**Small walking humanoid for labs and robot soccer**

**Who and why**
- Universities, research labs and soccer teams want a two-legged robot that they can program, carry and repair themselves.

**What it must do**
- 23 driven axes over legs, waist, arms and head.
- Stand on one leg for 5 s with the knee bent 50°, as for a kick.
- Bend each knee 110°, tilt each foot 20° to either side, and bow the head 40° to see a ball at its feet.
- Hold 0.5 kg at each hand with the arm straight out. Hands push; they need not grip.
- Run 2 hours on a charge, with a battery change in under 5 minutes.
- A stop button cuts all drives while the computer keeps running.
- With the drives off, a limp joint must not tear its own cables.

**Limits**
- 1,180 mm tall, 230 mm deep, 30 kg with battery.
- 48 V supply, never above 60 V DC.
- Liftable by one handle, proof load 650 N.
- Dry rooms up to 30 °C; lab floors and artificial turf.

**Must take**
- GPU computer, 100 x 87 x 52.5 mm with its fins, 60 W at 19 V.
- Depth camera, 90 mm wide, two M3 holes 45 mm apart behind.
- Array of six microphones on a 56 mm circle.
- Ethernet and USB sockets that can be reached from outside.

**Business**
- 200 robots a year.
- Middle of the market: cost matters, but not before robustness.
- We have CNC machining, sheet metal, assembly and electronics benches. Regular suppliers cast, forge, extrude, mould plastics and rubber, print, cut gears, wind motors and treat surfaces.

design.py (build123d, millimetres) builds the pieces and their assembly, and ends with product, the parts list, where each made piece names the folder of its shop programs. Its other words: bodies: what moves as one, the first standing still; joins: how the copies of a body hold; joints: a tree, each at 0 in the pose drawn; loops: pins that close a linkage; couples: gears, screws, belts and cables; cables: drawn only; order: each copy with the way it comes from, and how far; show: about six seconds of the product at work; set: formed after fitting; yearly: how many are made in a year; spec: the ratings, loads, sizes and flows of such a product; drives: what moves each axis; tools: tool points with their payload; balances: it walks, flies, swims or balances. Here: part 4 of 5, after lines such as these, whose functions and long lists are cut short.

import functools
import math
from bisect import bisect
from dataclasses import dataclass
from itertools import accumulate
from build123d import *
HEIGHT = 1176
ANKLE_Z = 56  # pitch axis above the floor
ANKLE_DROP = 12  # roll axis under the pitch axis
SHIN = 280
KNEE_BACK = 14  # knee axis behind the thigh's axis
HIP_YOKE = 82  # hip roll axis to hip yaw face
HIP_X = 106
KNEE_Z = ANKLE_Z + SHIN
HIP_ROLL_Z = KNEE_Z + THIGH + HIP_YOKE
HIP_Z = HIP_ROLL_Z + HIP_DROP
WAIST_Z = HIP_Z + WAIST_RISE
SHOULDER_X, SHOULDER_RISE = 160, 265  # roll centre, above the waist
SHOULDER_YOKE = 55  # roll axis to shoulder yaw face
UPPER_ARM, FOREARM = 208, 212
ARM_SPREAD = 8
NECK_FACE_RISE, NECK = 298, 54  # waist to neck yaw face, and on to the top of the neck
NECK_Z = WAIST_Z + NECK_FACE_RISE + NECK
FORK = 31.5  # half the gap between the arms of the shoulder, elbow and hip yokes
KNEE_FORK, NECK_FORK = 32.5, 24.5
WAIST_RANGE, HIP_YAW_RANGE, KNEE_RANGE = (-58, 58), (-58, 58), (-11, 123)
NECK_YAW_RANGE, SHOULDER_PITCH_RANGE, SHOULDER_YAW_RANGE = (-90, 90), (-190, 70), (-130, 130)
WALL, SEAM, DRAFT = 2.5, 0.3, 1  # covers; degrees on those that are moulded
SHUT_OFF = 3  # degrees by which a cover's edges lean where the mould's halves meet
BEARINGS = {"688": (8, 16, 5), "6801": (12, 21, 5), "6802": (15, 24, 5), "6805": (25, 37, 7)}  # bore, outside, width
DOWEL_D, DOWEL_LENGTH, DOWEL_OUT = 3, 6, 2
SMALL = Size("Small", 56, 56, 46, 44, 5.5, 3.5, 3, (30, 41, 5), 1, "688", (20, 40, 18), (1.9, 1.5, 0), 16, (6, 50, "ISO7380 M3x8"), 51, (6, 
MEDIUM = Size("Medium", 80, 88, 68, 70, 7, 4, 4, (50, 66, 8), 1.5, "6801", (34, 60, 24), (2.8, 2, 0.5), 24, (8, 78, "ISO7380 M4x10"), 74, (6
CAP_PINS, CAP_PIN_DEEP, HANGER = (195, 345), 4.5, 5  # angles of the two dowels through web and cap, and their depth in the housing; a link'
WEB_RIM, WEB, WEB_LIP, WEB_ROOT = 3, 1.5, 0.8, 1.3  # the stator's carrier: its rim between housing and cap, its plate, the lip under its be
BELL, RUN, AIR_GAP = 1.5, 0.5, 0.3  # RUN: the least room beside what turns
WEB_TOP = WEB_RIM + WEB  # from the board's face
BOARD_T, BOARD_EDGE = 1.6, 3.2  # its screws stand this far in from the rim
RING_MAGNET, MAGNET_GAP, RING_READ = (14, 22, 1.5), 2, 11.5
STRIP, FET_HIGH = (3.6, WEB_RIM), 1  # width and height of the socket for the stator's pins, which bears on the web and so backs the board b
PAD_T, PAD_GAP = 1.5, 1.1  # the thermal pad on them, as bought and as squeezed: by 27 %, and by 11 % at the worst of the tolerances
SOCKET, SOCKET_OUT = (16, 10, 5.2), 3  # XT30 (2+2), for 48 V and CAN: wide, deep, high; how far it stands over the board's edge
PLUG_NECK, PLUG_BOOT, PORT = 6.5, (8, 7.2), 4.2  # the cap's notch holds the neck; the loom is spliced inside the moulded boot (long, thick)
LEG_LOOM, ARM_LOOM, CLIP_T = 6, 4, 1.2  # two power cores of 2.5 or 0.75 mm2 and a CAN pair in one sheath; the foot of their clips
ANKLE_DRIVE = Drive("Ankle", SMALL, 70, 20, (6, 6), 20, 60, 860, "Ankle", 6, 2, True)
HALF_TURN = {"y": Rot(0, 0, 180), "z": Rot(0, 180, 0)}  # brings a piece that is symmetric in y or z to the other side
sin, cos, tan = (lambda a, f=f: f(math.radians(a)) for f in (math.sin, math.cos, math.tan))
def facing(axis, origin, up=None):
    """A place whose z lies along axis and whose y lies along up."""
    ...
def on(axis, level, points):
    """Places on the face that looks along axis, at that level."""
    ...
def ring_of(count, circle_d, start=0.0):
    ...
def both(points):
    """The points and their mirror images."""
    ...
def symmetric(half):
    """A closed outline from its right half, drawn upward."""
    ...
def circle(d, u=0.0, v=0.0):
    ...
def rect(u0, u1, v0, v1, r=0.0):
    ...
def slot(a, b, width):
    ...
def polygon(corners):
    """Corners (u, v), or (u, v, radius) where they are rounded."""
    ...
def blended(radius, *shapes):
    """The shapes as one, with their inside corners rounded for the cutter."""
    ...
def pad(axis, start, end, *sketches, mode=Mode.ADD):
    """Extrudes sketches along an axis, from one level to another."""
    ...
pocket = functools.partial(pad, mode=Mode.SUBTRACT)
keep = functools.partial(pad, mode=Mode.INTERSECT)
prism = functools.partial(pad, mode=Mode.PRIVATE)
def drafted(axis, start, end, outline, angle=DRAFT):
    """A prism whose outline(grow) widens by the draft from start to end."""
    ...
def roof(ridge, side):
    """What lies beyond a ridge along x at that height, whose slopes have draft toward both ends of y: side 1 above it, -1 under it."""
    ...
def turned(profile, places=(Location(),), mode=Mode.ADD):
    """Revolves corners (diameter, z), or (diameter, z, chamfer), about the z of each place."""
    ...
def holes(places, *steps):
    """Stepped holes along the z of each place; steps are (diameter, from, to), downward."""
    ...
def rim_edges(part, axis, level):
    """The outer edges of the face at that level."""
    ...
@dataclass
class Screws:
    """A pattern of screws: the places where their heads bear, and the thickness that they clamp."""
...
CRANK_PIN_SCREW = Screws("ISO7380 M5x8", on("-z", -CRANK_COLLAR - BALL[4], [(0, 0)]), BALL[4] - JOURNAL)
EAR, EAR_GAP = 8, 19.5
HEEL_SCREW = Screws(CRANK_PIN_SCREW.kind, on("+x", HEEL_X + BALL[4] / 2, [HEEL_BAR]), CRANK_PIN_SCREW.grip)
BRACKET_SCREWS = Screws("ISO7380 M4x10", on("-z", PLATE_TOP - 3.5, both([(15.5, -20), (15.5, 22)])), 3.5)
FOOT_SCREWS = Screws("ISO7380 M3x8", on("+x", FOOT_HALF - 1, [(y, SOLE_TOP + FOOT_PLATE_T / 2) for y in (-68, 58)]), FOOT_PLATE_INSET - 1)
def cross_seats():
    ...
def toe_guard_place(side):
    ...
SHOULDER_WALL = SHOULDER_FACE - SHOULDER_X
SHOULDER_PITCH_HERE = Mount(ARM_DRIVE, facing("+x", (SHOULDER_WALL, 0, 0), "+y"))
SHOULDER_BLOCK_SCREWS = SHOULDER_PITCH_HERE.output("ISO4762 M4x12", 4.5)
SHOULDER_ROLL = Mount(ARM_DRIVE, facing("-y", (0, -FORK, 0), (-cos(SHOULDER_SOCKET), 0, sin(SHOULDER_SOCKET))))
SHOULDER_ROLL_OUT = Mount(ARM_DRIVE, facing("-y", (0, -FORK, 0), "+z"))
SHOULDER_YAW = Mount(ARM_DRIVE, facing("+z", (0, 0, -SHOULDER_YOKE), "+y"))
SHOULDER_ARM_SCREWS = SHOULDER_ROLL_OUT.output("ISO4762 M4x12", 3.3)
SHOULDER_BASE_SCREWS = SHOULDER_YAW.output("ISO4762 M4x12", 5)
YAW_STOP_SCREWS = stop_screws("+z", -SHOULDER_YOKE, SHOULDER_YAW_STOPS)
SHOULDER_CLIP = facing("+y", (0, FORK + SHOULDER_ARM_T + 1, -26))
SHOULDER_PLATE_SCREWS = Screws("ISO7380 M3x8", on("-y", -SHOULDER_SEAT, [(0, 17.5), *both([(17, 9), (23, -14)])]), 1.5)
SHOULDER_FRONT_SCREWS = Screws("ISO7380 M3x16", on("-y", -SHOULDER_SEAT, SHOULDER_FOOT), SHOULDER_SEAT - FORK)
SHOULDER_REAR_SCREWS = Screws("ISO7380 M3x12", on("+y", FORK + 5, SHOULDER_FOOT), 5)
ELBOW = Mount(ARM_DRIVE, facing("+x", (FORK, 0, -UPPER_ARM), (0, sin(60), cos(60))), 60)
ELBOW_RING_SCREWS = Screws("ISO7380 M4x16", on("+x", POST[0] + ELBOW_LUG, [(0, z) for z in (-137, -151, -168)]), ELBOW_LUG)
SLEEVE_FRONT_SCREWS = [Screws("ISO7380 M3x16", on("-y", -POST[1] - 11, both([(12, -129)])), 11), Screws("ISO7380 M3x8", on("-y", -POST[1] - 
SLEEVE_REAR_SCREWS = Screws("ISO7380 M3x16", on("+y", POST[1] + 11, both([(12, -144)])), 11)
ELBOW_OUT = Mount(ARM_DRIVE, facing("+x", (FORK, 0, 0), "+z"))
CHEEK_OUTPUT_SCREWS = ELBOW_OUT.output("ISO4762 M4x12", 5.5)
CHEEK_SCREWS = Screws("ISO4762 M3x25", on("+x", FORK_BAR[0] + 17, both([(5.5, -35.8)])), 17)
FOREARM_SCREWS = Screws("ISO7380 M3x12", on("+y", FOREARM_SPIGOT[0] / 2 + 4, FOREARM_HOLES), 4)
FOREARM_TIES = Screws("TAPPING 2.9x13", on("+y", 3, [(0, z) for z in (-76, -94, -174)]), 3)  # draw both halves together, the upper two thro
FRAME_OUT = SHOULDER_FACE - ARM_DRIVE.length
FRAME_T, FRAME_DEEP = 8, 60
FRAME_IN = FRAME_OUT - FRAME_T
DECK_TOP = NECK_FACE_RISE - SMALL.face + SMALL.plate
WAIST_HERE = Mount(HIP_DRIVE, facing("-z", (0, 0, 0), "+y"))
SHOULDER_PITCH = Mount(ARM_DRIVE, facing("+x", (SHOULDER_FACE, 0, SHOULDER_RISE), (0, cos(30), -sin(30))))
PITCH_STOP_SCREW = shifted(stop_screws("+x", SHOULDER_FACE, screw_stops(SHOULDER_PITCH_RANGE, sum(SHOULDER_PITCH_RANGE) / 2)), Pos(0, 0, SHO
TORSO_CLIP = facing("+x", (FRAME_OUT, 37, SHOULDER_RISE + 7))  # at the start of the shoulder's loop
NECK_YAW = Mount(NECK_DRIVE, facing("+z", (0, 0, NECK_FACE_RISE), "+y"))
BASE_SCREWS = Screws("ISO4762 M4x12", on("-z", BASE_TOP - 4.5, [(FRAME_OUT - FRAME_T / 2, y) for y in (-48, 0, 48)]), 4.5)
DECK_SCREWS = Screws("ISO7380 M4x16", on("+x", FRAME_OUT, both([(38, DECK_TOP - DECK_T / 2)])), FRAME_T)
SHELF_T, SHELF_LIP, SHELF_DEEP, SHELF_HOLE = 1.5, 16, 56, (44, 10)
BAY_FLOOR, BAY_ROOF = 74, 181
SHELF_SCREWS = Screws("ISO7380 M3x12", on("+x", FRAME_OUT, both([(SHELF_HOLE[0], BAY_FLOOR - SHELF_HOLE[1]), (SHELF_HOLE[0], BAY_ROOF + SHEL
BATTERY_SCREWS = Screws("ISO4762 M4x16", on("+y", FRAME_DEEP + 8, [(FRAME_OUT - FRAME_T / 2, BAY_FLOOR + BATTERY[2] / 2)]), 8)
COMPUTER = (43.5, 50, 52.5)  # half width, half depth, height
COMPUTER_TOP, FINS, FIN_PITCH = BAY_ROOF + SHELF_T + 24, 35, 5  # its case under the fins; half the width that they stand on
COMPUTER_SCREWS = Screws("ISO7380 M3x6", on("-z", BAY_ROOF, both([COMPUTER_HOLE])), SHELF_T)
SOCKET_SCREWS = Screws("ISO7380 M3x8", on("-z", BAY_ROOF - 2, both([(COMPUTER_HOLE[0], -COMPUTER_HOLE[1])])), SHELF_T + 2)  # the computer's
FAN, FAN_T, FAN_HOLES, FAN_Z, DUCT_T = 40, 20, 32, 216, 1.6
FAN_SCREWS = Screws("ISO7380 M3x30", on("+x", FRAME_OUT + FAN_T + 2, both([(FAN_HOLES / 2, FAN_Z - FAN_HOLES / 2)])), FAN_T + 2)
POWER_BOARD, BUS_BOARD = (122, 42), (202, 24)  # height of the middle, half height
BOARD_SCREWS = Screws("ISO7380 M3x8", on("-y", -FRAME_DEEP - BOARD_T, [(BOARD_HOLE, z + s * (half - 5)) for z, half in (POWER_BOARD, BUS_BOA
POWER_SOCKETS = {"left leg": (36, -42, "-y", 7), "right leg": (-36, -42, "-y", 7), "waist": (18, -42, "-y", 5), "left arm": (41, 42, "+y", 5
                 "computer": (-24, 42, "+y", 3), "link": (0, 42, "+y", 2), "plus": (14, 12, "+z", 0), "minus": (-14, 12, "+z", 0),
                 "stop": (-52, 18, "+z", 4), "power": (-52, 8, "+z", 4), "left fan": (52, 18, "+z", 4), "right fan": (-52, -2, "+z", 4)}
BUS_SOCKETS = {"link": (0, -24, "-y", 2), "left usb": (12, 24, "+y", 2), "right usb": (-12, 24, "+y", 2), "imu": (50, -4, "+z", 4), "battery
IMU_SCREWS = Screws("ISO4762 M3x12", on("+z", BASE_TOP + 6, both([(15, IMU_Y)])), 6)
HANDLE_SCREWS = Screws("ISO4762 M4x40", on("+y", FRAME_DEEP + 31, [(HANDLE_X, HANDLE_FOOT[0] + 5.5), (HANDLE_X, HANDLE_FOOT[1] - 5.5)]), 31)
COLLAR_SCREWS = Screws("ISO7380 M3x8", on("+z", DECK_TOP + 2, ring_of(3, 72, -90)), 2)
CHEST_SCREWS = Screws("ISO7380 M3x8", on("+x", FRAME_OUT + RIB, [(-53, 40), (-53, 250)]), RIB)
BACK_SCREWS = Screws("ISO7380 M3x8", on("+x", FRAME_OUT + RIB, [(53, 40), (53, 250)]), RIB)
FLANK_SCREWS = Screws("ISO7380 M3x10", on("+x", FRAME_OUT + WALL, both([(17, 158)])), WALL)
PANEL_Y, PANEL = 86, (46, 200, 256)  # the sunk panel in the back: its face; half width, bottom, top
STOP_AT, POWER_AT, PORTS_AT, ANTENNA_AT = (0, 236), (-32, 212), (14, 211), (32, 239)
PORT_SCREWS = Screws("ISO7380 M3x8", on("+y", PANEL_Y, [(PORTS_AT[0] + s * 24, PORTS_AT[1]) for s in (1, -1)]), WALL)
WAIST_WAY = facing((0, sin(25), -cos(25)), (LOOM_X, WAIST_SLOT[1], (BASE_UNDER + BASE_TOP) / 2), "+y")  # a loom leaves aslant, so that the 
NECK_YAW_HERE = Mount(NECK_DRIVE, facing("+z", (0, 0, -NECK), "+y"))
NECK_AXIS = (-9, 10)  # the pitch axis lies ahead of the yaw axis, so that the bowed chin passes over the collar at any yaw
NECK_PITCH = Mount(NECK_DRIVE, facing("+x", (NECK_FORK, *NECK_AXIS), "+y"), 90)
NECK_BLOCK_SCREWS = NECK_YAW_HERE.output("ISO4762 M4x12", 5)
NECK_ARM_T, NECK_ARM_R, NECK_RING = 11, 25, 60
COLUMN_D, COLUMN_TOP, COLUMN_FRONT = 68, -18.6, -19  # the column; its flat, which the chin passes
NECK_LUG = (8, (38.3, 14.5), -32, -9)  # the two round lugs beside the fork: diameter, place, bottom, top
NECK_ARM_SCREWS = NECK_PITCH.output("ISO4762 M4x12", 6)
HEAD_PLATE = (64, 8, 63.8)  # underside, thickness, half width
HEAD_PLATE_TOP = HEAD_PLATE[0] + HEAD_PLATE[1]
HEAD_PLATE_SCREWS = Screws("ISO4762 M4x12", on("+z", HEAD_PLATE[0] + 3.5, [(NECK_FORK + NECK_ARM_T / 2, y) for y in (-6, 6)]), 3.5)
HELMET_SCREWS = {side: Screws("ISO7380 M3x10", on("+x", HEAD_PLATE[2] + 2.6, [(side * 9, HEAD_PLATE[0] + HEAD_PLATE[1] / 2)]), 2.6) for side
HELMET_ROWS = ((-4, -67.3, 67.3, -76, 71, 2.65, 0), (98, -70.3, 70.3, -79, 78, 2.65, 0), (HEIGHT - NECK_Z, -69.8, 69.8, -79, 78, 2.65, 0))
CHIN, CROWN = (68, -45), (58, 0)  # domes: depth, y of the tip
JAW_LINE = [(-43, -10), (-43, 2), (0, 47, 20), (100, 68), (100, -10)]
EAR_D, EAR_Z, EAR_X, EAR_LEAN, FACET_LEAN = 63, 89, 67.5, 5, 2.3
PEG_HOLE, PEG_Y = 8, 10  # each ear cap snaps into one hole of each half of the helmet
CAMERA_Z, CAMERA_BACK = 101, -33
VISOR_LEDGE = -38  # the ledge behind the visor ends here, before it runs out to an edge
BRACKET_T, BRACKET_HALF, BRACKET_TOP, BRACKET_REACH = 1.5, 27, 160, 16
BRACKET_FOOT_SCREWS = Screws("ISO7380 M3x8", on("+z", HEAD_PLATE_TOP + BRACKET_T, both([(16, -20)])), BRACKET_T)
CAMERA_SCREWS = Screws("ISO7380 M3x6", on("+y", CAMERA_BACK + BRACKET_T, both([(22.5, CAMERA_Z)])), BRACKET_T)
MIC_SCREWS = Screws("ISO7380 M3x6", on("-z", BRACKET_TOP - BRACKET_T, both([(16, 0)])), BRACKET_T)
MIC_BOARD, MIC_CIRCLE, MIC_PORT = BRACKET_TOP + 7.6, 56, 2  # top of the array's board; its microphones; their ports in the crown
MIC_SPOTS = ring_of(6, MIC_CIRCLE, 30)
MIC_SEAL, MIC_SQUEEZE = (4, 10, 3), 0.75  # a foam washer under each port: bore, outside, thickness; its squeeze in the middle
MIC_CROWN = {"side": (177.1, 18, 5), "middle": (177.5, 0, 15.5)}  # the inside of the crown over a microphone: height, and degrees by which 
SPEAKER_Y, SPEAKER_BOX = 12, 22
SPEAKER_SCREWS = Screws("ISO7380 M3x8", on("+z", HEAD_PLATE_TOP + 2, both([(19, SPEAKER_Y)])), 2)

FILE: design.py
def make_neck_block():
    """A hollow round column on the neck yaw output, as wide as the fork, with a lug on each side and the ring that carries the pitch drive."""
    face, (y, z), (lug, spot, low, top) = NECK_FORK - SMALL.face, NECK_AXIS, NECK_LUG
    with BuildPart() as part:
        pad("z", 4 - NECK, COLUMN_TOP, circle(COLUMN_D))
        pad("z", -NECK, 4 - NECK, circle(COLUMN_D - 10))
        pad("z", low, COLUMN_TOP, blended(4.2, circle(COLUMN_D), *[slot((0, 0), p, lug) for p in both([spot])]))
        pocket("x", -40, 40, polygon([(COLUMN_FRONT, 0), (COLUMN_FRONT, -38, 4.2), (-40, -38), (-40, 0)]))
        turned([(0, COLUMN_TOP), (lug, COLUMN_TOP), (lug, top, 2), (0, top)], [Pos(*p) for p in both([spot])])
        pocket("z", NECK_BLOCK_SCREWS.grip - NECK + 1, COLUMN_TOP, rect(-28, face - 3, -16, 16, 8.2), rect(-16, face - 3, -8, 27, 8.2))
        pad("x", face - 3, face + SMALL.plate, blended(5, circle(NECK_RING, y, z), rect(COLUMN_FRONT, y + NECK_RING / 2, -30, z)))
        pocket("x", face - 3, face, circle(SMALL.d + 0.4, y, z))
        pocket("z", -NECK, NECK_STOP_LENGTH - SMALL.face + RUN - NECK, NECK_STOP.groove())
        seat_drive(NECK_PITCH)
        seat_output(NECK_YAW_HERE, NECK_BLOCK_SCREWS, sink=17)
    return part.part


def neck_arm(side):
    outside = side * (NECK_FORK + NECK_ARM_T)
    with BuildPart() as part:
        pad("x", side * NECK_FORK, outside, blended(15, circle(2 * NECK_ARM_R, *NECK_AXIS), rect(-12, 12, NECK_AXIS[1], HEAD_PLATE[0], 2.5)))
        fillet(rim_edges(part, "x", outside), 2)
        seat_output(NECK_PITCH, NECK_ARM_SCREWS, sink=6) if side > 0 else seat_idler(NECK_PITCH)
        tapped(HEAD_PLATE_SCREWS if side > 0 else shifted(HEAD_PLATE_SCREWS, Rot(0, 0, 180)))
    return part.part


def make_neck_output_arm(): return neck_arm(1)
def make_neck_idler_arm(): return neck_arm(-1)


def make_head_plate():
    """Joins the neck's arms, and carries the sensors and the helmet"""
    under, t, half = HEAD_PLATE
    with BuildPart() as part:
        pad("z", under, under + t, polygon(symmetric([(24, -27, 5), (half, -15, 3), (half, 15, 3), (24, 31, 5)])))
        pocket("z", under, under + t, circle(27, 0, SPEAKER_Y))
        clearance(paired(HEAD_PLATE_SCREWS), sink=5)
        for screws in (BRACKET_FOOT_SCREWS, SPEAKER_SCREWS):
            tapped(screws, through=t)
        for screws in HELMET_SCREWS.values():
            tapped(paired(screws))
    return part.part


def make_sensor_bracket():
    """A channel: its foot on the head plate, the camera on its web, the microphones on its top"""
    t, y, z = BRACKET_T, CAMERA_BACK, HEAD_PLATE_TOP
    channel = polygon([(y, z, 2 * t), (BRACKET_FOOT, z), (BRACKET_FOOT, z + t), (y + t, z + t, t), (y + t, BRACKET_TOP - t, t), (BRACKET_REACH, BRACKET_TOP - t), (BRACKET_REACH, BRACKET_TOP), (y, BRACKET_TOP, 2 * t)])
    with BuildPart() as part:
        pad("x", -BRACKET_HALF, BRACKET_HALF, channel)
        for screws in (BRACKET_FOOT_SCREWS, CAMERA_SCREWS, MIC_SCREWS):
            clearance(screws)
        pocket("y", y, y + t, circle(BRACKET_WINDOW, 0, CAMERA_Z))
        pocket("z", BRACKET_TOP - t, BRACKET_TOP, *[circle(KEY_HOLE, p.position.X, p.position.Y) for p in BRACKET_FOOT_SCREWS.seats])  # for the key
    return part.part


BRACKET_FOOT, BRACKET_WINDOW, KEY_HOLE = -12, 16, 7


def ear_facet(side, wall):
    """What is taken off the helmet's side to seat an ear cap."""
    corners = [(-wall, -SEAM / 3), (-wall, SEAM / 3), *[(up - wall - 60 * tan(DRAFT), y) for y, up in ((60, 0), (60, 20), (-60, 20), (-60, 0))]]
    return prism("z", -60, 60, polygon(corners)).moved(Rot(0, 0, 90 - 90 * side) * Pos(EAR_X + 0.1, 0, EAR_Z) * Rot(0, FACET_LEAN, 0))


@functools.cache
def helmet(wall):
    return body(HELMET_ROWS, wall, CHIN, CROWN, 30, 2 * DRAFT).cut(ear_facet(1, wall), ear_facet(-1, wall), roof(HEIGHT - NECK_Z - wall - 0.1, 1), roof(HELMET_ROWS[0][0] + wall - 0.5, -1))


def visor_outline(grow=0.0):
    return polygon(symmetric([(44 + 0.8 * grow, 16 - grow, 34 + grow), (57 + grow, 64, 120), (57 + grow, 117 + grow, 24 + grow)]))


def visor_prism(grow, angle=DRAFT):
    return drafted("y", -25, -100, lambda more: visor_outline(grow + more - 0.7), angle)


def visor_window():
    return visor_prism(-4.2, SHUT_OFF)


def ear_place(side):
    return facing((side * cos(EAR_LEAN), 0, -sin(EAR_LEAN)), (side * EAR_X, 0, EAR_Z))


def peg_places(side):
    """On both ears of the helmet's half that lies on that side."""
    return [p for s, axis in ((1, "+x"), (-1, "-x")) for p in on(axis, s * EAR_X, [(side * PEG_Y, EAR_Z)])]


def mic_seats():
    """Where the foam washers lie on the duct, square to the crown."""
    places = []
    for x, y in MIC_SPOTS:
        z, across, along = MIC_CROWN["side" if abs(x) > 1 else "middle"]
        normal = Vector(math.copysign(tan(across), x), math.copysign(tan(along), y), 1).normalized()
        places.append(Plane(Vector(x, y, z) - normal * (MIC_SEAL[2] - MIC_SQUEEZE), z_dir=normal).location)
    return places


def mic_ports(side):
    return [(x, y) for x, y in MIC_SPOTS if y * side > 0]


def make_microphone_duct():
    """Bonded on the array's board: six tubes that lead each microphone to its own port, and shut out the sound inside the helmet"""
    with BuildPart() as part:
        for (x, y), place in zip(MIC_SPOTS, mic_seats()):
            add(prism("z", MIC_BOARD, HEIGHT - NECK_Z, circle(MIC_SEAL[1] + 1, 0.98 * x, 0.98 * y)).cut(prism("z", 0, 30, circle(60)).moved(place)))
        pad("z", MIC_BOARD, MIC_BOARD + 2, circle(MIC_CIRCLE + 4).cut(circle(MIC_CIRCLE - 6)))
        holes(on("+z", MIC_BOARD, MIC_SPOTS), (MIC_PORT + 0.5, 30, 1.6), (4.6, 1.6, 0))
    return part.part


def mic_seal():
    """As bought: the crown squeezes it by a quarter."""
    bore, outside, t = MIC_SEAL
    with BuildPart() as part:
        pad("z", 0, t, circle(outside).cut(circle(bore)))
    return part.part


def helmet_half(side, drilled=True):
    """side -1 the face, with a rebate for the visor, 1 the back. Their screws lie under the ear caps; the microphones' ports are drilled after moulding."""
    with BuildPart() as part:
        add(helmet(0))
        add(helmet(WALL), mode=Mode.SUBTRACT)
        keep("y", side * SEAM / 2, side * 100, rect(-80, 80, -10, 200))
        pocket("x", -80, 80, polygon(JAW_LINE))
        clearance(paired(HELMET_SCREWS[side]), sink=15)
        holes(peg_places(side), (PEG_HOLE, 2, -4))
        if side < 0:
            add((visor_prism(2.4) & helmet(1)).cut(helmet(5.6), prism("y", VISOR_LEDGE, 0, rect(-80, 80, -10, 200))))
            add(visor_prism(0.2).cut(helmet(3.8)), mode=Mode.SUBTRACT)
            add((visor_prism(0.6) & prism("y", -100, -60, rect(-7, 7, 110, 125))).cut(helmet(3.8)), mode=Mode.SUBTRACT)  # room for the scar of the visor's gate
            add(visor_window(), mode=Mode.SUBTRACT)
        if drilled:
            pocket("z", MIC_BOARD, 200, *[circle(MIC_PORT, *p) for p in mic_ports(side)])
    return part.part


def make_helmet_front(): return helmet_half(-1)
def make_helmet_rear(): return helmet_half(1)


def camera_windows(play=0.0):
    return [slot((-9, CAMERA_Z), (9, CAMERA_Z), 9 + play), *[circle(9 + play, x, CAMERA_Z) for x in (-24, 24)]]


def make_visor():
    with BuildPart() as part:
        add(helmet(1.5))
        add(visor_prism(0), mode=Mode.INTERSECT)
        add(helmet(3.6), mode=Mode.SUBTRACT)
        pocket("y", -100, -25, *camera_windows(0.8))
        add(prism("y", -100, -25, rect(-70, 70, CAMERA_Z - 10, CAMERA_Z - 9)).cut(helmet(2.1)), mode=Mode.SUBTRACT)
    return part.part


def make_ear_cap():
    """About its seat. Two pegs of four barbed fingers hold it, and let go when it is prised off."""
    with BuildPart() as part:
        turned([(0, 8.5), (EAR_D - 18, 8.5), (EAR_D - 9, 7.5), (EAR_D - 3, 5.5), (EAR_D, 2.5), (EAR_D, -3), (EAR_D - 6, -3), (EAR_D - 6, 2.5), (EAR_D - 18, 6), (0, 6)])
        turned([(EAR_D - 30, 6.5), (EAR_D - 27, 6.5), (EAR_D - 27, -3), (EAR_D - 30, -3)])
        add(ear_facet(1, 10).moved(ear_place(1).inverse()).cut(ear_facet(1, -0.05).moved(ear_place(1).inverse())), mode=Mode.SUBTRACT)
        with BuildPart(mode=Mode.PRIVATE) as peg:
            turned([(PEG_HOLE - 3.6, 6.6), (PEG_HOLE - 0.3, 6.6), (PEG_HOLE - 0.3, -2.85), (PEG_HOLE + 1.2, -2.95), (PEG_HOLE + 1.2, -3.4), (PEG_HOLE - 0.6, -5.6), (PEG_HOLE - 3.6, -5.6)])
            pocket("z", -5.6, 5.4, rect(-5, 5, -0.6, 0.6), rect(-0.6, 0.6, -5, 5))
        add([peg.part.moved(ear_place(1).inverse() * peg_places(side)[0]) for side in (1, -1)])
        pocket("z", 8.5 - SEAM_LINE[1], 9, circle(EAR_D - 18.4).cut(circle(EAR_D - 18.4 - 2 * SEAM_LINE[0])))  # the seam round the mesh
        holes(on("+z", 8.5, [(0, 0), *ring_of(6, 13), *ring_of(12, 26), *ring_of(18, 39)]), (2, 0, -1.2))
    return part.part


def camera():
    """A colour and depth camera, with two M3 holes 45 apart behind."""
    with BuildPart() as part:
        pad("y", CAMERA_BACK - 25, CAMERA_BACK, slot((-32.5, CAMERA_Z), (32.5, CAMERA_Z), 25))
        pad("y", CAMERA_BACK - 40.5, CAMERA_BACK - 25, *camera_windows())
        holes(CAMERA_SCREWS.seats, (3, -BRACKET_T, -7.5))
    return part.part


def microphones():
    with BuildPart() as part:
        pad("z", BRACKET_TOP + 6, MIC_BOARD, circle(66))
        pad("z", MIC_BOARD, MIC_BOARD + 1.2, *[circle(4, *p) for p in MIC_SPOTS])
        bosses(MIC_SCREWS, 6, -BRACKET_T, -BRACKET_T - 6)
        holes(MIC_SCREWS.seats, (3, -BRACKET_T, -7.5))
    return part.part


def speaker():
    """In its closed back box. It speaks down through the head plate, and out of the helmet's open underside."""
    z = HEAD_PLATE_TOP
    with BuildPart() as part:
        pad("z", z, z + 2, circle(31, 0, SPEAKER_Y), slot((-19, SPEAKER_Y), (19, SPEAKER_Y), 8))
        turned([(0, z + 5), (26, z), (30.6, z), (30.6, z + SPEAKER_BOX, 1), (0, z + SPEAKER_BOX)], [Pos(0, SPEAKER_Y)])
        clearance(SPEAKER_SCREWS)
    return part.part


# ---------------------------------------------------------------- where every copy goes, what holds it, and in which order
PLACES, BODIES, JOINS, JOINTS, DRIVES, COUPLES, LOOPS, ORDER, SOCKETS, PLUGS, LINKS = {}, {}, [], [], [], [], [], [], {}, {}, {}
SIDES = {1: "left", -1: "right"}


def listed(vector):
    return [round(v, 4) + 0.0 for v in vector]


@dataclass
class Link:
    """A body, with the place of its own origin on the robot's left; side -1 is its twin on the right."""

    name: str
    origin: Location
    side: int = 1

    def place(self, local=Location()):
        return self.origin * local if self.side > 0 else mirror_place(self.origin * local)

    def point(self, *local):
        return listed(self.place(Pos(*local)).position)

    def way(self, direction):
        return listed(Plane(self.place(facing(direction, (0, 0, 0)))).z_dir)

    def put(self, piece, local=Location(), symmetric_in=None):
        PLACES.setdefault(piece, []).append(self.place(local) * (HALF_TURN[symmetric_in] if symmetric_in and self.side < 0 else Location()))
        BODIES.setdefault(self.name, []).append(copy := f"{piece}-{len(PLACES[piece])}")
        return copy

    def handed(self, piece):
        return self.put(f"{piece} {SIDES[self.side]}")

    def step(self, copies, direction, travel):
        return {"put": [copies] if isinstance(copies, str) else copies, "from": self.way(direction), "travel": travel}

    def screw(self, screws, travel=0):
        copies = [self.put(f"Screw {screws.kind}", place) for place in screws.seats]
        return self.step(copies, tuple(Plane(screws.seats[0]).z_dir), screws.length + 8 + travel)

    def screw_each(self, screws):
        """Screws that come from different ways."""
        return [self.screw(Screws(screws.kind, [place], screws.grip)) for place in screws.seats]

    def clip(self, limb, place, host):
        return self.step(join(self.put(f"{limb} cable clip", place), host, "glue"), tuple(Plane(place).z_dir), 10)

    def rings(self, screws, block):
        """Presses a row's two ring dowels into its tapped piece."""
        copies = [join(self.put(f"Ring dowel M{screws.d:g}", place), block, "press") for place in ring_places(screws)]
        return self.step(copies, tuple(Plane(screws.seats[0]).z_dir), 8)


def group(name, *steps):
    ORDER.append({"group": name, "steps": [{"put": [s]} if isinstance(s, str) else s for s in steps]})
    return "@" + name


def join(a, b, how):
    JOINS.append([a, b, how])
    return a


def hinge(name, parent, child, at, axis, span=None, after=None):
    """after: the limbs that hang or stand in the way of its whole range, and where they go first."""
    LINKS[child.name] = child
    JOINTS.append({"name": name, "type": "hinge", "on": parent.name, "moves": child.name, "at": at, "axis": axis, **({"range": list(span)} if span else {}), **({"after": after} if after else {})})


def ball_bearing(code, place, inner, outer):
    return [inner.put(f"Bearing {code} inner ring", inner.origin.inverse() * outer.origin * place), outer.put(f"Bearing {code} outer ring", place)]

def build_drive(name, case, mount, output, out_mount, stub=True, cap_screws=True, hung=False, last=False, joint=None, axes=None):
    """One drive, built aside from the front to the back. case and output are the links of its housing and its flange. hung: it hangs by its cap. last: its bus ends here. axes: the two that it moves together with another drive.
    The motor is finished on the bench with its sun, and slides in as one; with the cap off and the output's magnet unscrewed, it slides out again."""
    d, size = mount.drive, mount.drive.size
    fixed, rotor = Link(case.name, case.origin * mount.place, case.side), Link(f"{name} rotor", case.origin * mount.place, case.side)
    moving, own = Link(output.name, output.origin * out_mount.out, output.side), Mount(d, Location())
    case_back, kind = Pos(0, 0, d.case_back), "Small" if size is SMALL else "Large"
    housing, flange = fixed.put(f"{d.name} housing"), moving.put(f"{d.flange} flange")
    rollers = [[link.put(f"{size.name} output bearing {which} ring", Pos(0, 0, -k * size.roller[2])) for link, which in ((fixed, "outer"), (moving, "inner"))] for k in range(d.bearings)]
    for outer, _ in rollers:
        join(outer, housing, "glue")
    ring, carrier = join(fixed.put(f"{d.name} ring gear"), housing, "press"), join(moving.put(f"{d.name} planet carrier"), flange, "glue")
    web, shaft = fixed.put(f"{size.name} web", case_back), rotor.put(f"{d.name} rotor shaft", case_back)
    bearings = [ball_bearing(size.ball, case_back * Pos(0, 0, WEB_TOP + WEB_LIP + k * BEARINGS[size.ball][2]), rotor, fixed) for k in (0, 1)]
    for inner, outer in bearings:
        join(inner, shaft, "press"), join(outer, web, "press")
    sun, magnets, winding = join(rotor.put(f"{d.name} sun gear"), shaft, "press"), join(rotor.put(f"{d.name} magnet rotor", case_back), shaft, "glue"), join(fixed.put(f"{d.name} stator", case_back), web, "glue")
    motor = group(f"{name} motor", web, *[fixed.step(pair, "+z", 20) for pair in bearings], fixed.step(winding, "+z", 30),
                  fixed.step(group(rotor.name, shaft, fixed.step(sun, "+z", 30), fixed.step(magnets, "+z", 35)), "+z", 35), fixed.step(join(rotor.put("Rotor encoder magnet", case_back), shaft, "glue"), "-z", 10))
    cap, board = fixed.put(f"{size.name} {'stub ' if stub else ''}cap", case_back), fixed.put(f"{size.name} driver board", case_back * Rot(0, 180, 0))
    mouth = case_back * Pos(0, size.board / 2 + SOCKET_OUT, -BOARD_T - SOCKET[2] / 2)
    socket, strip = join(fixed.put("Drive socket", mouth), board, "solder"), join(fixed.put(f"{kind} motor socket", case_back * Pos(0, size.leads[1])), board, "solder")
    cooler = join(fixed.put(f"{kind} thermal pad", case_back * Pos(0, bridge_y(size), -BOARD_T - FET_HIGH - PAD_GAP)), cap, "glue")
    cap_group = group(f"{name} cap", cap, fixed.step(cooler, "+z", 10), fixed.step(group(f"{name} board", board, fixed.step(socket, "-z", 10), fixed.step(strip, "+z", 10)), "+z", 20), fixed.screw(shifted(board_screws(size), case_back)))
    SOCKETS[name] = Link(case.name, fixed.origin * mouth * Pos(0, PLUG_NECK + PLUG_BOOT[0] / 2, (PLUG_BOOT[1] - SOCKET[2]) / 2), case.side)
    plug = f"{'' if size is SMALL else size.name} {'end' if last else 'drive'} plug".strip().capitalize()
    PLUGS[name] = [fixed.step(join(fixed.put(plug, mouth), socket, "press"), "+y", 12), fixed.screw(own.plug_screw())]
    pins = [join(fixed.put(f"Dowel 3x{20 if hung else 16}", place), housing, "press") for place in own.cap_pins(d.case_back + WEB_RIM + CAP_PIN_DEEP)]
    steps = [housing, *[fixed.step(pair, "-z", d.length) for pair in rollers], fixed.step(fixed.put(f"{size.name} retaining ring", Pos(0, 0, d.gear_front)), "-z", d.length), fixed.step([ring, carrier], "-z", d.length),
             fixed.step(flange, "+z", 25), moving.screw(carrier_screws(d)), moving.step(join(moving.put("Dowel 3x6", Pos(0, size.out[1] / 2, DOWEL_OUT - DOWEL_LENGTH)), flange, "press"), "+z", 10),
             *([moving.rings(output_keys(d), flange)] if d.keyed else []),
             *([fixed.step([join(fixed.put("Dowel 3x6", place * Pos(0, 0, -DOWEL_LENGTH / 2)), housing, "press") for place in own.dowels()], "+z", 12)] if d is ANKLE_DRIVE else []),
             fixed.step(pins, "-z", 12), fixed.step(motor, "-z", d.length), fixed.step(moving.put("Output encoder magnet", case_back * Pos(0, 0, MAGNET_GAP)), "-z", 15),
             fixed.step(cap_group, "-z", 25), *([fixed.screw(own.rear())] if cap_screws and not hung else [])]
    hinge(rotor.name, case, rotor, fixed.point(0, 0, 0), fixed.way("+z"))
    turned_by = next(j for j in JOINTS if j["name"] == (joint or name))
    sense = math.copysign(1, Vector(turned_by["axis"]).dot(Vector(fixed.way("+z")))) * (1 if turned_by["on"] == case.name else -1)
    COUPLES.append({"follows": rotor.name, "drive": turned_by["name"], "ratio": sense * d.ratio, "between": [sun, carrier], "unit": True})
    DRIVES.append({"joint": turned_by["name"], "by": [winding, magnets], "rated": d.rated, "peak": d.peak, "speed": d.speed, "brake": False, **dict(zip(("joint", "with"), axes or ()))})
    return group(f"{name} drive", *steps), housing


def idler_arm(name, piece, arm, mount, case, symmetric_in=None, clip=None):
    """A yoke's far arm with its bearing pressed in. It goes on last, and takes its place from the stub on which the bearing slides. clip: the kind and place of a cable clip on its back."""
    size = mount.drive.size
    place = mount.place * Pos(0, 0, -mount.drive.length - size.idler_gap - BEARINGS[size.idler][2])
    copy, (inner, outer) = arm.put(piece, symmetric_in=symmetric_in), ball_bearing(size.idler, place, case, arm)
    join(outer, copy, "press")
    return group(name, copy, arm.step([inner, outer], tuple(Plane(mount.place).z_dir), 15), *([arm.clip(*clip, copy)] if clip else []))


def build_shin(side, shin, cross, foot):
    tag, frame = SIDES[side], shin.handed("Shin frame")
    steps, cranks = [frame], []
    for which, mount, motor, rod_piece, out in (("upper", ANKLE_UPPER, UPPER_MOTOR, "Long rod", 1), ("lower", ANKLE_LOWER, LOWER_MOTOR, "Short rod", -1)):
        name, ahead, behind = f"{tag} {which} crank", "+x" if out > 0 else "-x", "-x" if out > 0 else "+x"
        crank = Link(name, shin.origin * facing(ahead, (out * ANKLE_FACE, *motor), (0, -cos(CRANK_RISE[motor]), sin(CRANK_RISE[motor]))), side)
        pin, heel = (Vector(out * p.X, p.Y, p.Z) for p in (crank_pin(motor), HEEL))
        along = (heel - pin).normalized()
        rod = Link(f"{tag} {rod_piece.lower()}", shin.origin * facing(tuple((along * along.X - Vector(1, 0, 0)).normalized()), pin, tuple(along)), side)
        hinge(name, shin, crank, crank.point(0, 0, 0), [1, 0, 0])
        JOINTS.append({"name": rod.name, "type": "ball", "on": crank.name, "moves": rod.name, "at": rod.point(0, 0, 0), "axis": [1, 0, 0]})
        LOOPS.append({"between": [rod.name, foot.name], "type": "ball", "at": shin.point(*heel)})
        drive, _ = build_drive(f"{tag} {which} ankle", shin, mount, crank, CRANK_MOUNT, stub=False, last=out > 0, joint=name, axes=[f"{tag} ankle pitch", f"{tag} ankle roll"][::out])
        steps += [shin.step(drive, behind, 80), shin.screw(mount.front())]
        bar = rod.put(rod_piece, symmetric_in="z")
        eyes = [[join(rod.put("Rod bearing outer ring", Pos(0, (at - pin).length)), bar, "stake"), link.put("Rod bearing ball", link.origin.inverse() * shin.origin * facing("+x", at))] for at, link in ((pin, crank), (heel, foot))]
        rod_group, arm, pin_place = group(rod.name, bar, *[rod.step(eye, "+z", 20) for eye in eyes]), crank.put("Ankle crank"), Pos(0, CRANK, CRANK_LIFT)
        crank_group = group(name, arm, crank.step(join(crank.put("Crank pin", pin_place), arm, "stake"), "-z", 15),
                            crank.step(rod_group, "-z", 25), crank.screw(shifted(CRANK_PIN_SCREW, pin_place)))
        cranks += [shin.step(crank_group, ahead, 35), crank.screw(CRANK_SCREWS), foot.screw(HEEL_SCREW if out > 0 else shifted(HEEL_SCREW, Pos(0, 2 * HEEL_BAR[0]) * Rot(0, 0, 180)))]
    spider, bracket = cross.put("Ankle cross"), foot.put("Ankle bracket")
    pitch_pin = join(shin.put("Dowel 8x40", facing("+x", (-20, 0, -SHIN))), frame, "press")
    roll_pin = join(foot.put("Dowel 8x55", facing("+y", (0, -EAR_GAP - EAR, -ANKLE_DROP))), bracket, "press")
    fitted = [cross.step(join(cross.put("Ankle bush", place), spider, "press"), tuple(Plane(place).z_dir), 12) for place in cross_seats()]
    heel_bar = join(foot.put("Heel bar", facing((side, 0, 0), (0, *HEEL_BAR))), bracket, "press")
    steps += [shin.step(group(cross.name, spider, *fitted), "-z", 40), shin.step(pitch_pin, "+x", 45),
              foot.step(group(f"{tag} ankle bracket", bracket, foot.step(heel_bar, (side, 0, 0), 50)), "-z", 70), foot.step(roll_pin, "-y", 65)]
    for out, piece in ((1, "Calf outer cover"), (-1, "Calf inner cover")):
        steps += [shin.step(calf := shin.handed(piece), (out, 0, 0), 30), shin.screw(calf_screws(out), 10)]
    steps.append(shin.clip("Leg", CALF_CLIP, calf))
    plate, cover = foot.put("Foot plate"), foot.put("Foot cover")
    shoe = group(foot.name, plate, foot.step(cover, "+z", 70), foot.screw(FOOT_SCREWS), foot.screw(opposite(FOOT_SCREWS)),
                 foot.step(join(foot.put("Sole"), plate, "glue"), "-z", 15), *[foot.step(join(foot.put("Toe guard", toe_guard_place(s), "y"), cover, "glue"), (s * sin(26), -cos(26), 0), 10) for s in (1, -1)])
    return group(shin.name, *steps, shin.rings(SHIN_OUTER_SCREWS, frame), shin.step(shin.put("Shin guard"), "-y", 40), shin.screw(GUARD_SCREWS), shin.screw(opposite(GUARD_SCREWS)), *cranks, foot.step(shoe, "-z", 80), foot.screw(BRACKET_SCREWS, 8))


def build_leg(side, pelvis, pelvis_block):
    tag, hip = SIDES[side], Pos(HIP_X, 0, HIP_ROLL_Z)
    knee, ankle = Pos(HIP_X, KNEE_BACK, KNEE_Z), Pos(HIP_X, KNEE_BACK, ANKLE_Z)
    pelvis = Link(pelvis.name, pelvis.origin, side)
    block, yoke, thigh, shin, cross, foot = (Link(f"{tag} {n}", o, side) for n, o in (("hip block", hip), ("hip yoke", hip), ("thigh", knee), ("shin", knee), ("ankle cross", ankle), ("foot", ankle)))
    hinge(f"{tag} hip pitch", pelvis, block, pelvis.point(HIP_X, 0, 0), [1, 0, 0], (-118, 118))
    hinge(f"{tag} hip roll", block, yoke, block.point(0, 0, 0), [0, -side, 0], (-21, 88), {f"{tag} shoulder pitch": -90, f"{SIDES[-side]} hip pitch": -45})
    hinge(f"{tag} hip yaw", yoke, thigh, yoke.point(0, 0, -HIP_YOKE), [0, 0, side], HIP_YAW_RANGE)
    hinge(f"{tag} knee", thigh, shin, thigh.point(0, 0, 0), [1, 0, 0], KNEE_RANGE)
    hinge(f"{tag} ankle pitch", shin, cross, cross.point(0, 0, 0), [1, 0, 0], (-50, 20))
    hinge(f"{tag} ankle roll", cross, foot, cross.point(0, 0, -ANKLE_DROP), [0, -side, 0], (-25, 25))
    lower = build_shin(side, shin, cross, foot)
    knee_drive, _ = build_drive(f"{tag} knee", thigh, KNEE, shin, KNEE_OUT, cap_screws=False)
    knee_group = group(f"{tag} knee", knee_drive, thigh.step(thigh.handed("Thigh outer plate"), "+x", 20), thigh.screw(KNEE.front()))
    yaw_drive, yaw_housing = build_drive(f"{tag} hip yaw", thigh, HIP_YAW_HERE, yoke, HIP_YAW, hung=True)
    stop_pin = join(thigh.put("Hip stop pin", HIP_YAW_HERE.place * Pos(side * HIP_STOP.at[0], HIP_STOP.at[1], -MEDIUM.face - HIP_STOP_DEEP)), yaw_housing, "press")
    roll_drive, roll_housing = build_drive(f"{tag} hip roll", block, HIP_ROLL, yoke, HIP_ROLL)
    pitch_drive, _ = build_drive(f"{tag} hip pitch", pelvis, HIP_PITCH, block, HIP_PITCH_HERE, stub=False)
    leg = group(f"{tag} leg", yaw_drive, thigh.step(stop_pin, "+z", 15), thigh.step(thigh_block := thigh.put("Thigh block", Pos(0, THIGH_AXIS), "y"), "-z", 30), thigh.screw(HIP_YAW_HERE.hanger(), 15),
                thigh.rings(THIGH_OUTER_SCREWS, thigh_block), thigh.step(knee_group, "+x", 90), thigh.screw(THIGH_OUTER_SCREWS), thigh.step(thigh.handed("Thigh inner plate"), "-x", 20),
                thigh.screw(KNEE.rear(THIGH_INNER_T)), thigh.screw(THIGH_INNER_SCREWS), shin.step(lower, "-z", 40),
                shin.step(shin.put("Knee outer arm", symmetric_in="y"), "+x", 20), shin.screw(KNEE_ARM_SCREWS), shin.screw(SHIN_OUTER_SCREWS),
                shin.step(idler_arm(f"{tag} knee inner arm", "Knee inner arm", shin, KNEE_OUT, thigh, "y"), "-x", 20), shin.screw(SHIN_INNER_SCREWS),
                shin.step(shin.put("Knee cover", symmetric_in="y"), "-x", 15), shin.step(shin.handed("Knee cable guide"), "-x", 15), shin.screw(GUIDE_SCREWS),
                thigh.step(thigh.put("Thigh front cover"), "-y", 70), thigh.screw(THIGH_FRONT_SCREWS, 10), *PLUGS.pop(f"{tag} knee"),
                thigh.step(rear := thigh.put("Thigh rear cover"), "+y", 60), thigh.screw(THIGH_REAR_SCREWS, 10), thigh.clip("Leg", THIGH_CLIP, rear),
                yoke.step(yoke_base := yoke.put("Hip yoke base"), "+z", 20), yoke.screw(HIP_BASE_SCREWS, 20),
                yoke.rings(HIP_FRONT_SCREWS, yoke_base), yoke.step(front_arm := yoke.put("Hip front arm"), "-y", 20), yoke.screw(HIP_FRONT_SCREWS))
    upper = group(f"{tag} hip", pitch_drive, pelvis.step(pelvis.put("Pelvis plate", symmetric_in="y"), "+x", 20), pelvis.screw(HIP_PITCH.front()))
    cover_face = HIP_ROLL.place * Pos(0, 0, MEDIUM.plate - MEDIUM.face + HIP_COVER_T)
    return [pelvis.rings(PELVIS_SCREWS, pelvis_block), pelvis.step(upper, "+x", 70), pelvis.screw(PELVIS_SCREWS), *pelvis.screw_each(SADDLE_SCREWS),
            block.step(cradle := block.handed("Hip block"), "+x", 20), block.screw(HIP_BLOCK_SCREWS, 20), block.clip("Leg", HIP_BLOCK_CLIP, cradle),
            block.step(roll_drive, "+y", 90), block.screw(HIP_ROLL.front()), block.step(join(block.put("Hip ring", HIP_ROLL.place), roll_housing, "glue"), "-y", 15),
            block.step(group(f"{tag} hip cover", cover := block.handed("Hip cover"), block.step(join(block.put("Hip trim", cover_face * Pos(HIP_TRIM[0], 0)), cover, "glue"), "-y", 10),
                             block.step(join(block.put("Hip guard", cover_face * Rot(0, 0, HIP_GUARD[0]), "y"), cover, "glue"), "-y", 25)), "-y", 25), block.screw(HIP_COVER_SCREWS),
            yoke.step(leg, "-y", 110), yoke.screw(HIP_ARM_SCREWS),
            yoke.step(idler_arm(f"{tag} hip rear arm", "Hip rear arm", yoke, HIP_ROLL, block, clip=("Leg", HIP_CLIP)), "+y", 20), yoke.screw(HIP_REAR_SCREWS),
            yoke.step(join(yoke.put("Hip plug", facing("-y", (0, -FORK - HIP_FRONT_T, 0))), front_arm, "glue"), "-y", 15)]


def build_arm(side, torso):
    tag, centre = SIDES[side], Pos(SHOULDER_X, 0, WAIST_Z + SHOULDER_RISE)
    spread = centre * Rot(0, -ARM_SPREAD, 0)
    block, yoke, upper, fore = (Link(f"{tag} {n}", o, side) for n, o in (("shoulder block", centre), ("shoulder yoke", spread), ("upper arm", spread), ("forearm", spread * Pos(0, 0, -UPPER_ARM))))
    hinge(f"{tag} shoulder pitch", torso, block, block.point(SHOULDER_WALL, 0, 0), [1, 0, 0], SHOULDER_PITCH_RANGE)
    hinge(f"{tag} shoulder roll", block, yoke, block.point(0, 0, 0), [0, -side, 0], (-10 - ARM_SPREAD, 180 - ARM_SPREAD), {f"{tag} shoulder pitch": -90})
    hinge(f"{tag} shoulder yaw", yoke, upper, yoke.point(0, 0, -SHOULDER_YOKE), yoke.way((0, 0, side)), SHOULDER_YAW_RANGE)
    hinge(f"{tag} elbow", upper, fore, fore.point(0, 0, 0), fore.way((-side, 0, 0)), (0, 140))
    pitch_drive, _ = build_drive(f"{tag} shoulder pitch", torso, SHOULDER_PITCH, block, SHOULDER_PITCH_HERE, hung=True)
    roll_drive, _ = build_drive(f"{tag} shoulder roll", block, SHOULDER_ROLL, yoke, SHOULDER_ROLL_OUT)
    yaw_drive, _ = build_drive(f"{tag} shoulder yaw", upper, SHOULDER_YAW, yoke, SHOULDER_YAW, hung=True)
    elbow_drive, _ = build_drive(f"{tag} elbow", upper, ELBOW, fore, ELBOW_OUT, last=True)
    elbow = group(f"{tag} elbow", elbow_drive, upper.step(upper.put("Elbow ring", symmetric_in="y"), "+x", 25), upper.screw(ELBOW.front()))
    bar, front, rear = fore.put("Elbow bar"), fore.put("Forearm front"), fore.put("Forearm rear")
    hand = join(join(fore.put("Hand ball", Pos(0, 0, -FOREARM)), front, "glue"), rear, "glue")
    lower = group(fore.name, bar, fore.step(rear, "+y", 30), fore.screw(FOREARM_SCREWS, 15), fore.step(front, "-y", 30), fore.screw(FOREARM_TIES, 25), fore.step(hand, "-z", 50), fore.rings(CHEEK_SCREWS, bar),
                  fore.step(fore.put("Elbow outer cheek", symmetric_in="y"), "+x", 20), fore.screw(CHEEK_SCREWS))
    arm = group(f"{tag} arm", yaw_drive, upper.screw(YAW_STOP_SCREWS), upper.step(post := upper.put("Arm post"), "-z", 25), upper.screw(SHOULDER_YAW.hanger()),
                upper.rings(ELBOW_RING_SCREWS, post), upper.step(elbow, "+x", 70), upper.screw(ELBOW_RING_SCREWS),
                upper.step(upper.put("Upper arm front shell"), "-y", 50), *[upper.screw(s, 10) for s in SLEEVE_FRONT_SCREWS], upper.step(upper.put("Upper arm rear shell"), "+y", 50), upper.screw(SLEEVE_REAR_SCREWS, 10),
                fore.step(lower, "+x", 80), fore.screw(CHEEK_OUTPUT_SCREWS), fore.step(idler_arm(f"{tag} inner cheek", "Elbow inner cheek", fore, ELBOW_OUT, upper, "y"), "-x", 25),
                fore.screw(shifted(CHEEK_SCREWS, Rot(0, 0, 180))), yoke.step(yoke_base := yoke.put("Shoulder yoke base"), "+z", 20), yoke.screw(SHOULDER_BASE_SCREWS, 12),
                yoke.rings(SHOULDER_FRONT_SCREWS, yoke_base))
    plugged = group(f"{tag} shoulder roll", roll_drive, *PLUGS.pop(f"{tag} shoulder roll"))  # its socket looks at the side panel, so it is plugged in the hand
    return pitch_drive, [block.step(block.put("Shoulder block", symmetric_in="z"), "+x", 20), block.screw(SHOULDER_BLOCK_SCREWS, 10), block.step(plugged, "+y", 80), block.screw(SHOULDER_ROLL.front()),
                         yoke.step(yoke.handed("Shoulder front arm"), "-y", 20), yoke.screw(SHOULDER_ARM_SCREWS), yoke.step(yoke.put("Shoulder plate"), "-y", 15), yoke.screw(SHOULDER_PLATE_SCREWS),
                         yoke.step(arm, "+y", 160), yoke.screw(SHOULDER_FRONT_SCREWS),
                         yoke.step(idler_arm(f"{tag} shoulder rear arm", "Shoulder rear arm", yoke, SHOULDER_ROLL_OUT, block, clip=("Arm", SHOULDER_CLIP)), "+y", 20), yoke.screw(SHOULDER_REAR_SCREWS)]


def build_head(torso):
    neck, head, twin = Link("neck", Pos(0, 0, NECK_Z)), Link("head", Pos(0, 0, NECK_Z)), Link("head", Pos(0, 0, NECK_Z), -1)
    hinge("neck yaw", torso, neck, neck.point(0, 0, -NECK), [0, 0, 1], NECK_YAW_RANGE)
    hinge("neck pitch", neck, head, neck.point(0, *NECK_AXIS), [1, 0, 0], (-20, 47))
    yaw_drive, _ = build_drive("neck yaw", torso, NECK_YAW, neck, NECK_YAW_HERE, stub=False)
    pitch_drive, _ = build_drive("neck pitch", neck, NECK_PITCH, head, NECK_PITCH, last=True)
    sensors = group("sensors", head.put("Sensor bracket"), head.step(head.put("Depth camera"), "-y", 20), head.screw(CAMERA_SCREWS))
    array, duct = head.put("Microphone array"), head.put("Microphone duct")
    hearing = group("microphones", array, head.step(join(duct, array, "glue"), "+z", 10), head.step([join(head.put("Microphone seal", place), duct, "glue") for place in mic_seats()], "+z", 10))
    face = head.put("Helmet front")
    face_group = group("face", face, head.step(join(head.put("Visor"), face, "glue"), "-y", 50))
    rear = head.put("Helmet rear")
    ears = [head.put("Ear cap", ear_place(s)) for s in SIDES]
    JOINS.extend([ear, half, "snap"] for ear in ears for half in (face, rear))
    return yaw_drive, [neck.step(neck.put("Neck block"), "+z", 40), neck.screw(NECK_BLOCK_SCREWS, 15), {"put": [pitch_drive], "path": [[-12, 0, 0], [0, 0, 80]]}, neck.screw(NECK_PITCH.front()),
                       {"put": [head.put("Neck output arm")], "path": [[6.5, 0, 0], [0, 0, 60]]}, head.screw(NECK_ARM_SCREWS),
                       {"put": [idler_arm("neck idler arm", "Neck idler arm", head, NECK_PITCH, neck)], "path": [[-6.5, 0, 0], [0, 0, 60]]}, *PLUGS.pop("neck pitch"),
                       head.step(head.put("Head plate"), "+z", 20), head.screw(HEAD_PLATE_SCREWS), twin.screw(HEAD_PLATE_SCREWS), head.step(head.put("Speaker"), "+z", 20), head.screw(SPEAKER_SCREWS),
                       head.step(sensors, "+z", 30), head.screw(BRACKET_FOOT_SCREWS), head.step(hearing, "+z", 20), head.screw(MIC_SCREWS),
                       head.step(face_group, "-y", 110), head.step(rear, "+y", 110), *[link.screw(s, 10) for link in (head, twin) for s in HELMET_SCREWS.values()],
                       *[head.step(ear, (s, 0, 0), 20) for s, ear in zip(SIDES, ears)]]

def build_robot():
    torso, pelvis = Link("torso", Pos(0, 0, WAIST_Z)), Link("pelvis", Pos(0, 0, HIP_Z))
    flanks = [Link("torso", torso.origin, side) for side in SIDES]
    base, pelvis_block = torso.put("Torso base"), pelvis.put("Pelvis block")
    hinge("waist", torso, pelvis, torso.point(0, 0, 0), [0, 0, 1], WAIST_RANGE)
    waist_drive, _ = build_drive("waist", torso, WAIST_HERE, pelvis, WAIST, last=True)
    neck_drive, head = build_head(torso)
    steps, arms, legs = [{"put": [base]}, torso.step(join(torso.put("Waist grommet"), base, "press"), "+z", 15), torso.step(waist_drive, "+z", 30), torso.screw(WAIST_HERE.front()), torso.step(torso.put("IMU"), "+z", 80), torso.screw(IMU_SCREWS)], [], []
    for flank in flanks:
        shoulder_drive, arm = build_arm(flank.side, flank)
        blowing = facing((flank.side, 0, 0), (FRAME_OUT + FAN_T / 2, 0, FAN_Z)) * Pos(0, 0, -FAN_T / 2)  # both toward +x
        plate = group(f"{SIDES[flank.side]} side", wall := flank.handed("Torso side"), flank.step(shoulder_drive, "+x", 25), flank.screw(SHOULDER_PITCH.hanger()), flank.screw(PITCH_STOP_SCREW), flank.clip("Arm", TORSO_CLIP, wall),
                      flank.step(flank.put("Fan", blowing), "-z", 45), flank.step(flank.put("Air duct", symmetric_in="y"), "+x", 45), flank.screw(FAN_SCREWS, 40))
        steps += [flank.step(plate, "+x", 40), flank.screw(BASE_SCREWS)]
        arms += arm
        legs += build_leg(flank.side, pelvis, pelvis_block)
    for name, place in (("bay floor", Pos(0, 0, BAY_FLOOR) * Rot(0, 180, 0)), ("tray", Pos(0, 0, BAY_ROOF))):
        shelf, fitted = Link("torso", torso.origin * place), []
        sheet = shelf.put("Shelf")
        for s in (1, -1):
            nuts = [join(shelf.put("Clinch nut M3", p), sheet, "press") for p in on("-x" if s > 0 else "+x", s * (FRAME_IN - SHELF_T), both([SHELF_HOLE]))]
            fitted.append(shelf.step(nuts, (-s, 0, 0), 10))
        if name == "tray":
            fitted += [torso.step(unit := torso.put("Computer"), "+z", 30), torso.screw(COMPUTER_SCREWS), torso.step(torso.put("Battery socket"), "-z", 20), torso.screw(SOCKET_SCREWS),
                       torso.step(join(torso.put("Air hood"), unit, "glue"), "+z", 45)]
        steps.append(torso.step(group(name, sheet, *fitted), "+y", 130))
    deck = group("deck", plate := torso.put("Torso deck"), torso.step(join(torso.put("Neck grommet"), plate, "press"), "-z", 15),
                 torso.step(join(torso.put("Neck stop pin", Pos(*NECK_STOP.at, DECK_TOP - SMALL.plate)), plate, "press"), "+z", 10), torso.step(neck_drive, "-z", 25), torso.screw(NECK_YAW.front()))
    steps += [*[f.screw(SHELF_SCREWS) for f in flanks], torso.step(deck, "+z", 70), *[f.screw(DECK_SCREWS) for f in flanks],
              *[torso.step(torso.put(piece, facing("-y", (0, -FRAME_DEEP, z))), "-y", 20) for piece, (z, _) in (("Power board", POWER_BOARD), ("Bus board", BUS_BOARD))], *[f.screw(BOARD_SCREWS) for f in flanks],
              torso.step(torso.put("Collar"), "+z", 50), torso.screw(COLLAR_SCREWS, 25), pelvis.step(pelvis_block, "-z", 20), pelvis.screw(WAIST_SCREWS, 5),
              pelvis.step(pelvis.put("Pelvis web"), "-z", 30), pelvis.screw(PELVIS_WEB_SCREWS), *legs, *[step for name in list(PLUGS) if SOCKETS[name].name == torso.name for step in PLUGS.pop(name)]]
    for piece, direction in (("Pelvis front cover", "-y"), ("Pelvis rear cover", "+y")):
        steps.append(pelvis.step(cover := pelvis.put(piece), direction, 70))
    steps += [Link("pelvis", pelvis.origin, side).clip("Leg", place, cover) for side in SIDES for place in PELVIS_CLIPS]
    back, fitted = torso.put("Back shell"), []
    for piece, at in (("Stop button", STOP_AT), ("Power button", POWER_AT)):
        place = facing("+y", (at[0], PANEL_Y, at[1]))
        fitted += [torso.step(torso.put(piece, place), "+y", 40), torso.step(torso.put(f"{piece} nut", place * Pos(0, 0, -WALL)), "-y", 30)]
    fitted += [torso.step(torso.put("Port panel"), "-y", 30), torso.screw(PORT_SCREWS), torso.step([join(torso.put("Antenna", p), back, "glue") for p in on("-y", PANEL_Y - WALL, both([ANTENNA_AT]))], "-y", 15)]
    steps += [*[Link("pelvis", pelvis.origin, s).screw(PELVIS_COVER_SCREWS) for s in SIDES], torso.step(group("back", back, *fitted), "+y", 110),  # its leads are drawn forward over the hood and plugged in before the chest goes on
              torso.step(torso.put("Chest shell"), "-y", 110), *[f.screw(s, 45) for f in flanks for s in (CHEST_SCREWS, BACK_SCREWS)], torso.step(torso.put("Handle"), "+y", 50), *[f.screw(HANDLE_SCREWS, 30) for f in flanks]]
    for flank in flanks:
        steps += [flank.step(flank.handed("Side panel"), "+x", 70), flank.screw(FLANK_SCREWS, 55)]
    ORDER.extend([*steps, *arms, *[step for plug in PLUGS.values() for step in plug], *head, torso.step(torso.put("Battery"), "+y", 170), *[f.screw(BATTERY_SCREWS, 30) for f in flanks]])


build_robot()

# ---------------------------------------------------------------- cables, each with the slack for its joint's whole range
CABLES = []
BATTERY_D, USB_D, LEAD_D, WIRE_D = 4.2, 3, 2.4, 1.4


def clipped(place, d, sense):
    """The two points between which a clip holds a loom that runs along its y (sense 1) or against it."""
    return [tuple((place * Pos(0, sense * end, CLIP_T + d / 2 + 0.2)).position) for end in (-3, 3)]


def port(drive, which, face="side"):
    """Where a loom leaves the boot of a drive's plug: each boot is moulded with its outlets in the faces that suit their ways."""
    long, thick = PLUG_BOOT
    outlets = {"side": ((which * SOCKET[0] / 2, 0, 0), (which, 0, 0)), "top": ((which * PORT, long / 2, 0), "+y"), "front": ((which * PORT, 1, thick / 2), "+z"), "back": ((which * PORT, 0, -thick / 2), "-z")}
    return SOCKETS[drive], *outlets[face]


def board_socket(board, name):
    (z, _), sockets = (POWER_BOARD, POWER_SOCKETS) if board == "Power board" else (BUS_BOARD, BUS_SOCKETS)
    x, y, direction, high = sockets[name]
    return Link("torso", facing("-y", (0, -FRAME_DEEP, WAIST_Z + z))), (x, y, BOARD_T + high), direction


def cable(d, start, end, *runs):
    """start and end: link, point and the way out of the socket; runs: a link, then the points that it holds."""
    held = [start[:2], *[(link, p) for link, *points in runs for p in points], end[:2]]
    points = [Vector(link.point(*p)) for link, p in held]
    turning = [((b - a).normalized() * (c - b).length + (c - b).normalized() * (b - a).length).normalized() for a, b, c in zip(points, points[1:], points[2:])]
    ways = [Vector(start[0].way(start[2])), *turning, -Vector(end[0].way(end[2]))]
    CABLES.append({"d": d, "finish": "black rubber", "through": [[link.name, listed(p), listed(w)] for (link, _), p, w in zip(held, points, ways)]})


def wire_leg(side):
    """From the power board through each drive's plug in turn, with a loop at each axis: 130 long at the waist, 190, 140 and 120 at the hip, 100 at the knee."""
    tag, torso, pelvis = SIDES[side], Link("torso", Pos(0, 0, WAIST_Z), side), Link("pelvis", Pos(0, 0, HIP_Z), side)
    block, yoke, thigh, shin = (LINKS[f"{tag} {name}"] for name in ("hip block", "hip yoke", "thigh", "shin"))
    up, down = (functools.partial(clipped, d=LEG_LOOM, sense=sense) for sense in (1, -1))
    cable(LEG_LOOM, board_socket("Power board", f"{tag} leg"), port(f"{tag} hip pitch", -1),
          (torso, (37, -64, 68), (40, -47, 56), (44, -16, 46), (42, 12, 40), (30, 34, 35), (16, 53, 25), *[tuple((WAIST_WAY * Pos(0, 0, z)).position) for z in (-7, 5)], (14, 82, -12)),
          (pelvis, (23, 99, 43), (27, 103, 25), (26, 90, 7), (15, 67, -2), *down(PELVIS_CLIPS[0])))
    cable(LEG_LOOM, port(f"{tag} hip pitch", 1, "front"), port(f"{tag} hip roll", -1, "top"),
          (pelvis, *up(PELVIS_CLIPS[1]), (52, 48, -44), (56, 62, -46), (48, 83, -47), (38, 91, -41), (32, 92, -27)),
          (block, (-69, 86, 6), (-53, 72, 12), (-40, 49, 14), (-38, 35, 25), *up(HIP_BLOCK_CLIP), (-30, 28, 69), (-12, 24, 68)))
    cable(LEG_LOOM, port(f"{tag} hip roll", 1, "back"), port(f"{tag} hip yaw", 1, "front"),
          (block, (-3, 46, 46), (-17, 57, 39), (-28, 59, 24)), (yoke, (-27, 56, 3), (-8, 49, -24), *down(HIP_CLIP), (-5, 48, -66), (-25, 50, -77), (-34, 49, -88)), (thigh, (-32, 32, 114), (-20, 29, 105), (-1, 31, 96)))
    cable(LEG_LOOM, port(f"{tag} hip yaw", -1), port(f"{tag} knee", 1, "top"), (thigh, (-23, 31, 69)))
    cable(LEG_LOOM, port(f"{tag} knee", -1, "top"), port(f"{tag} lower ankle", -1, "front"),
          (thigh, (-27, 26, 75), (-32, 25, 87), (-37, 18, 94), (-43, 7, 95), (-46, -2, 88), *down(THIGH_CLIP), (-52, -3, 48), (-58, 3, 24)),
          (shin, (-55, 8, 1), (*GUIDE_AT, GUIDE_TOP), (*GUIDE_AT, GUIDE_END), *down(CALF_CLIP), (-50, 20, -124), (-44, 37, -144), (-30, 51, -155), (-9, 54, -161)))
    cable(LEG_LOOM, port(f"{tag} lower ankle", 1), port(f"{tag} upper ankle", -1, "front"), (shin, (28, 56, -139), (22, 61, -121), (6, 57, -106)))


def wire_arm(side):
    """The arm's chain of drives, with loops of 195, 110 and 160 at the shoulder's axes, and this side's antenna lead."""
    tag, torso = SIDES[side], Link("torso", Pos(0, 0, WAIST_Z), side)
    block, yoke, upper = (LINKS[f"{tag} {name}"] for name in ("shoulder block", "shoulder yoke", "upper arm"))
    cable(ARM_LOOM, board_socket("Power board", f"{tag} arm"), port(f"{tag} shoulder pitch", 1),
          (torso, (45, -67, 174), (58, -65, 183), (65, -57, 186), (68, -35, 187), (67, 0, 187), (65, 18, 193), (64, 24, 202), (64, 23, 225)))
    cable(ARM_LOOM, port(f"{tag} shoulder pitch", -1), port(f"{tag} shoulder roll", -1, "top"),
          (torso, *clipped(TORSO_CLIP, ARM_LOOM, 1), (62, 29, 292), (55, 9, 304), (50, -16, 307), (59, -33, 305), (75, -38, 302), (91, -29, 298)), (block, (-58, -3, 32), (-49, 18, 25)))
    cable(ARM_LOOM, port(f"{tag} shoulder roll", -1), port(f"{tag} shoulder yaw", 1),
          (block, (-36, 27, -2), (-34, 38, -6), (-29, 50, 1)), (yoke, (-17, 53, 15), (-4, 51, 15), (3, 46, 3), *clipped(SHOULDER_CLIP, ARM_LOOM, -1), (-8, 43, -44), (-26, 42, -62), (-27, 43, -75), (-17, 45, -84)),
          (upper, (8, 46, -81), (25, 44, -83), (31, 39, -93), (26, 35, -104)))
    cable(ARM_LOOM, port(f"{tag} shoulder yaw", -1, "back"), port(f"{tag} elbow", -1), (upper, (-4, 27, -142), (-16, 22, -167)))
    cable(WIRE_D, (torso, (ANTENNA_AT[0], PANEL_Y - WALL - 0.8, ANTENNA_AT[1]), "-y"), (torso, (40, COMPUTER[1], COMPUTER_TOP - 8), "+y"), (torso, (38, 70, 232), (44, 62, 208)))
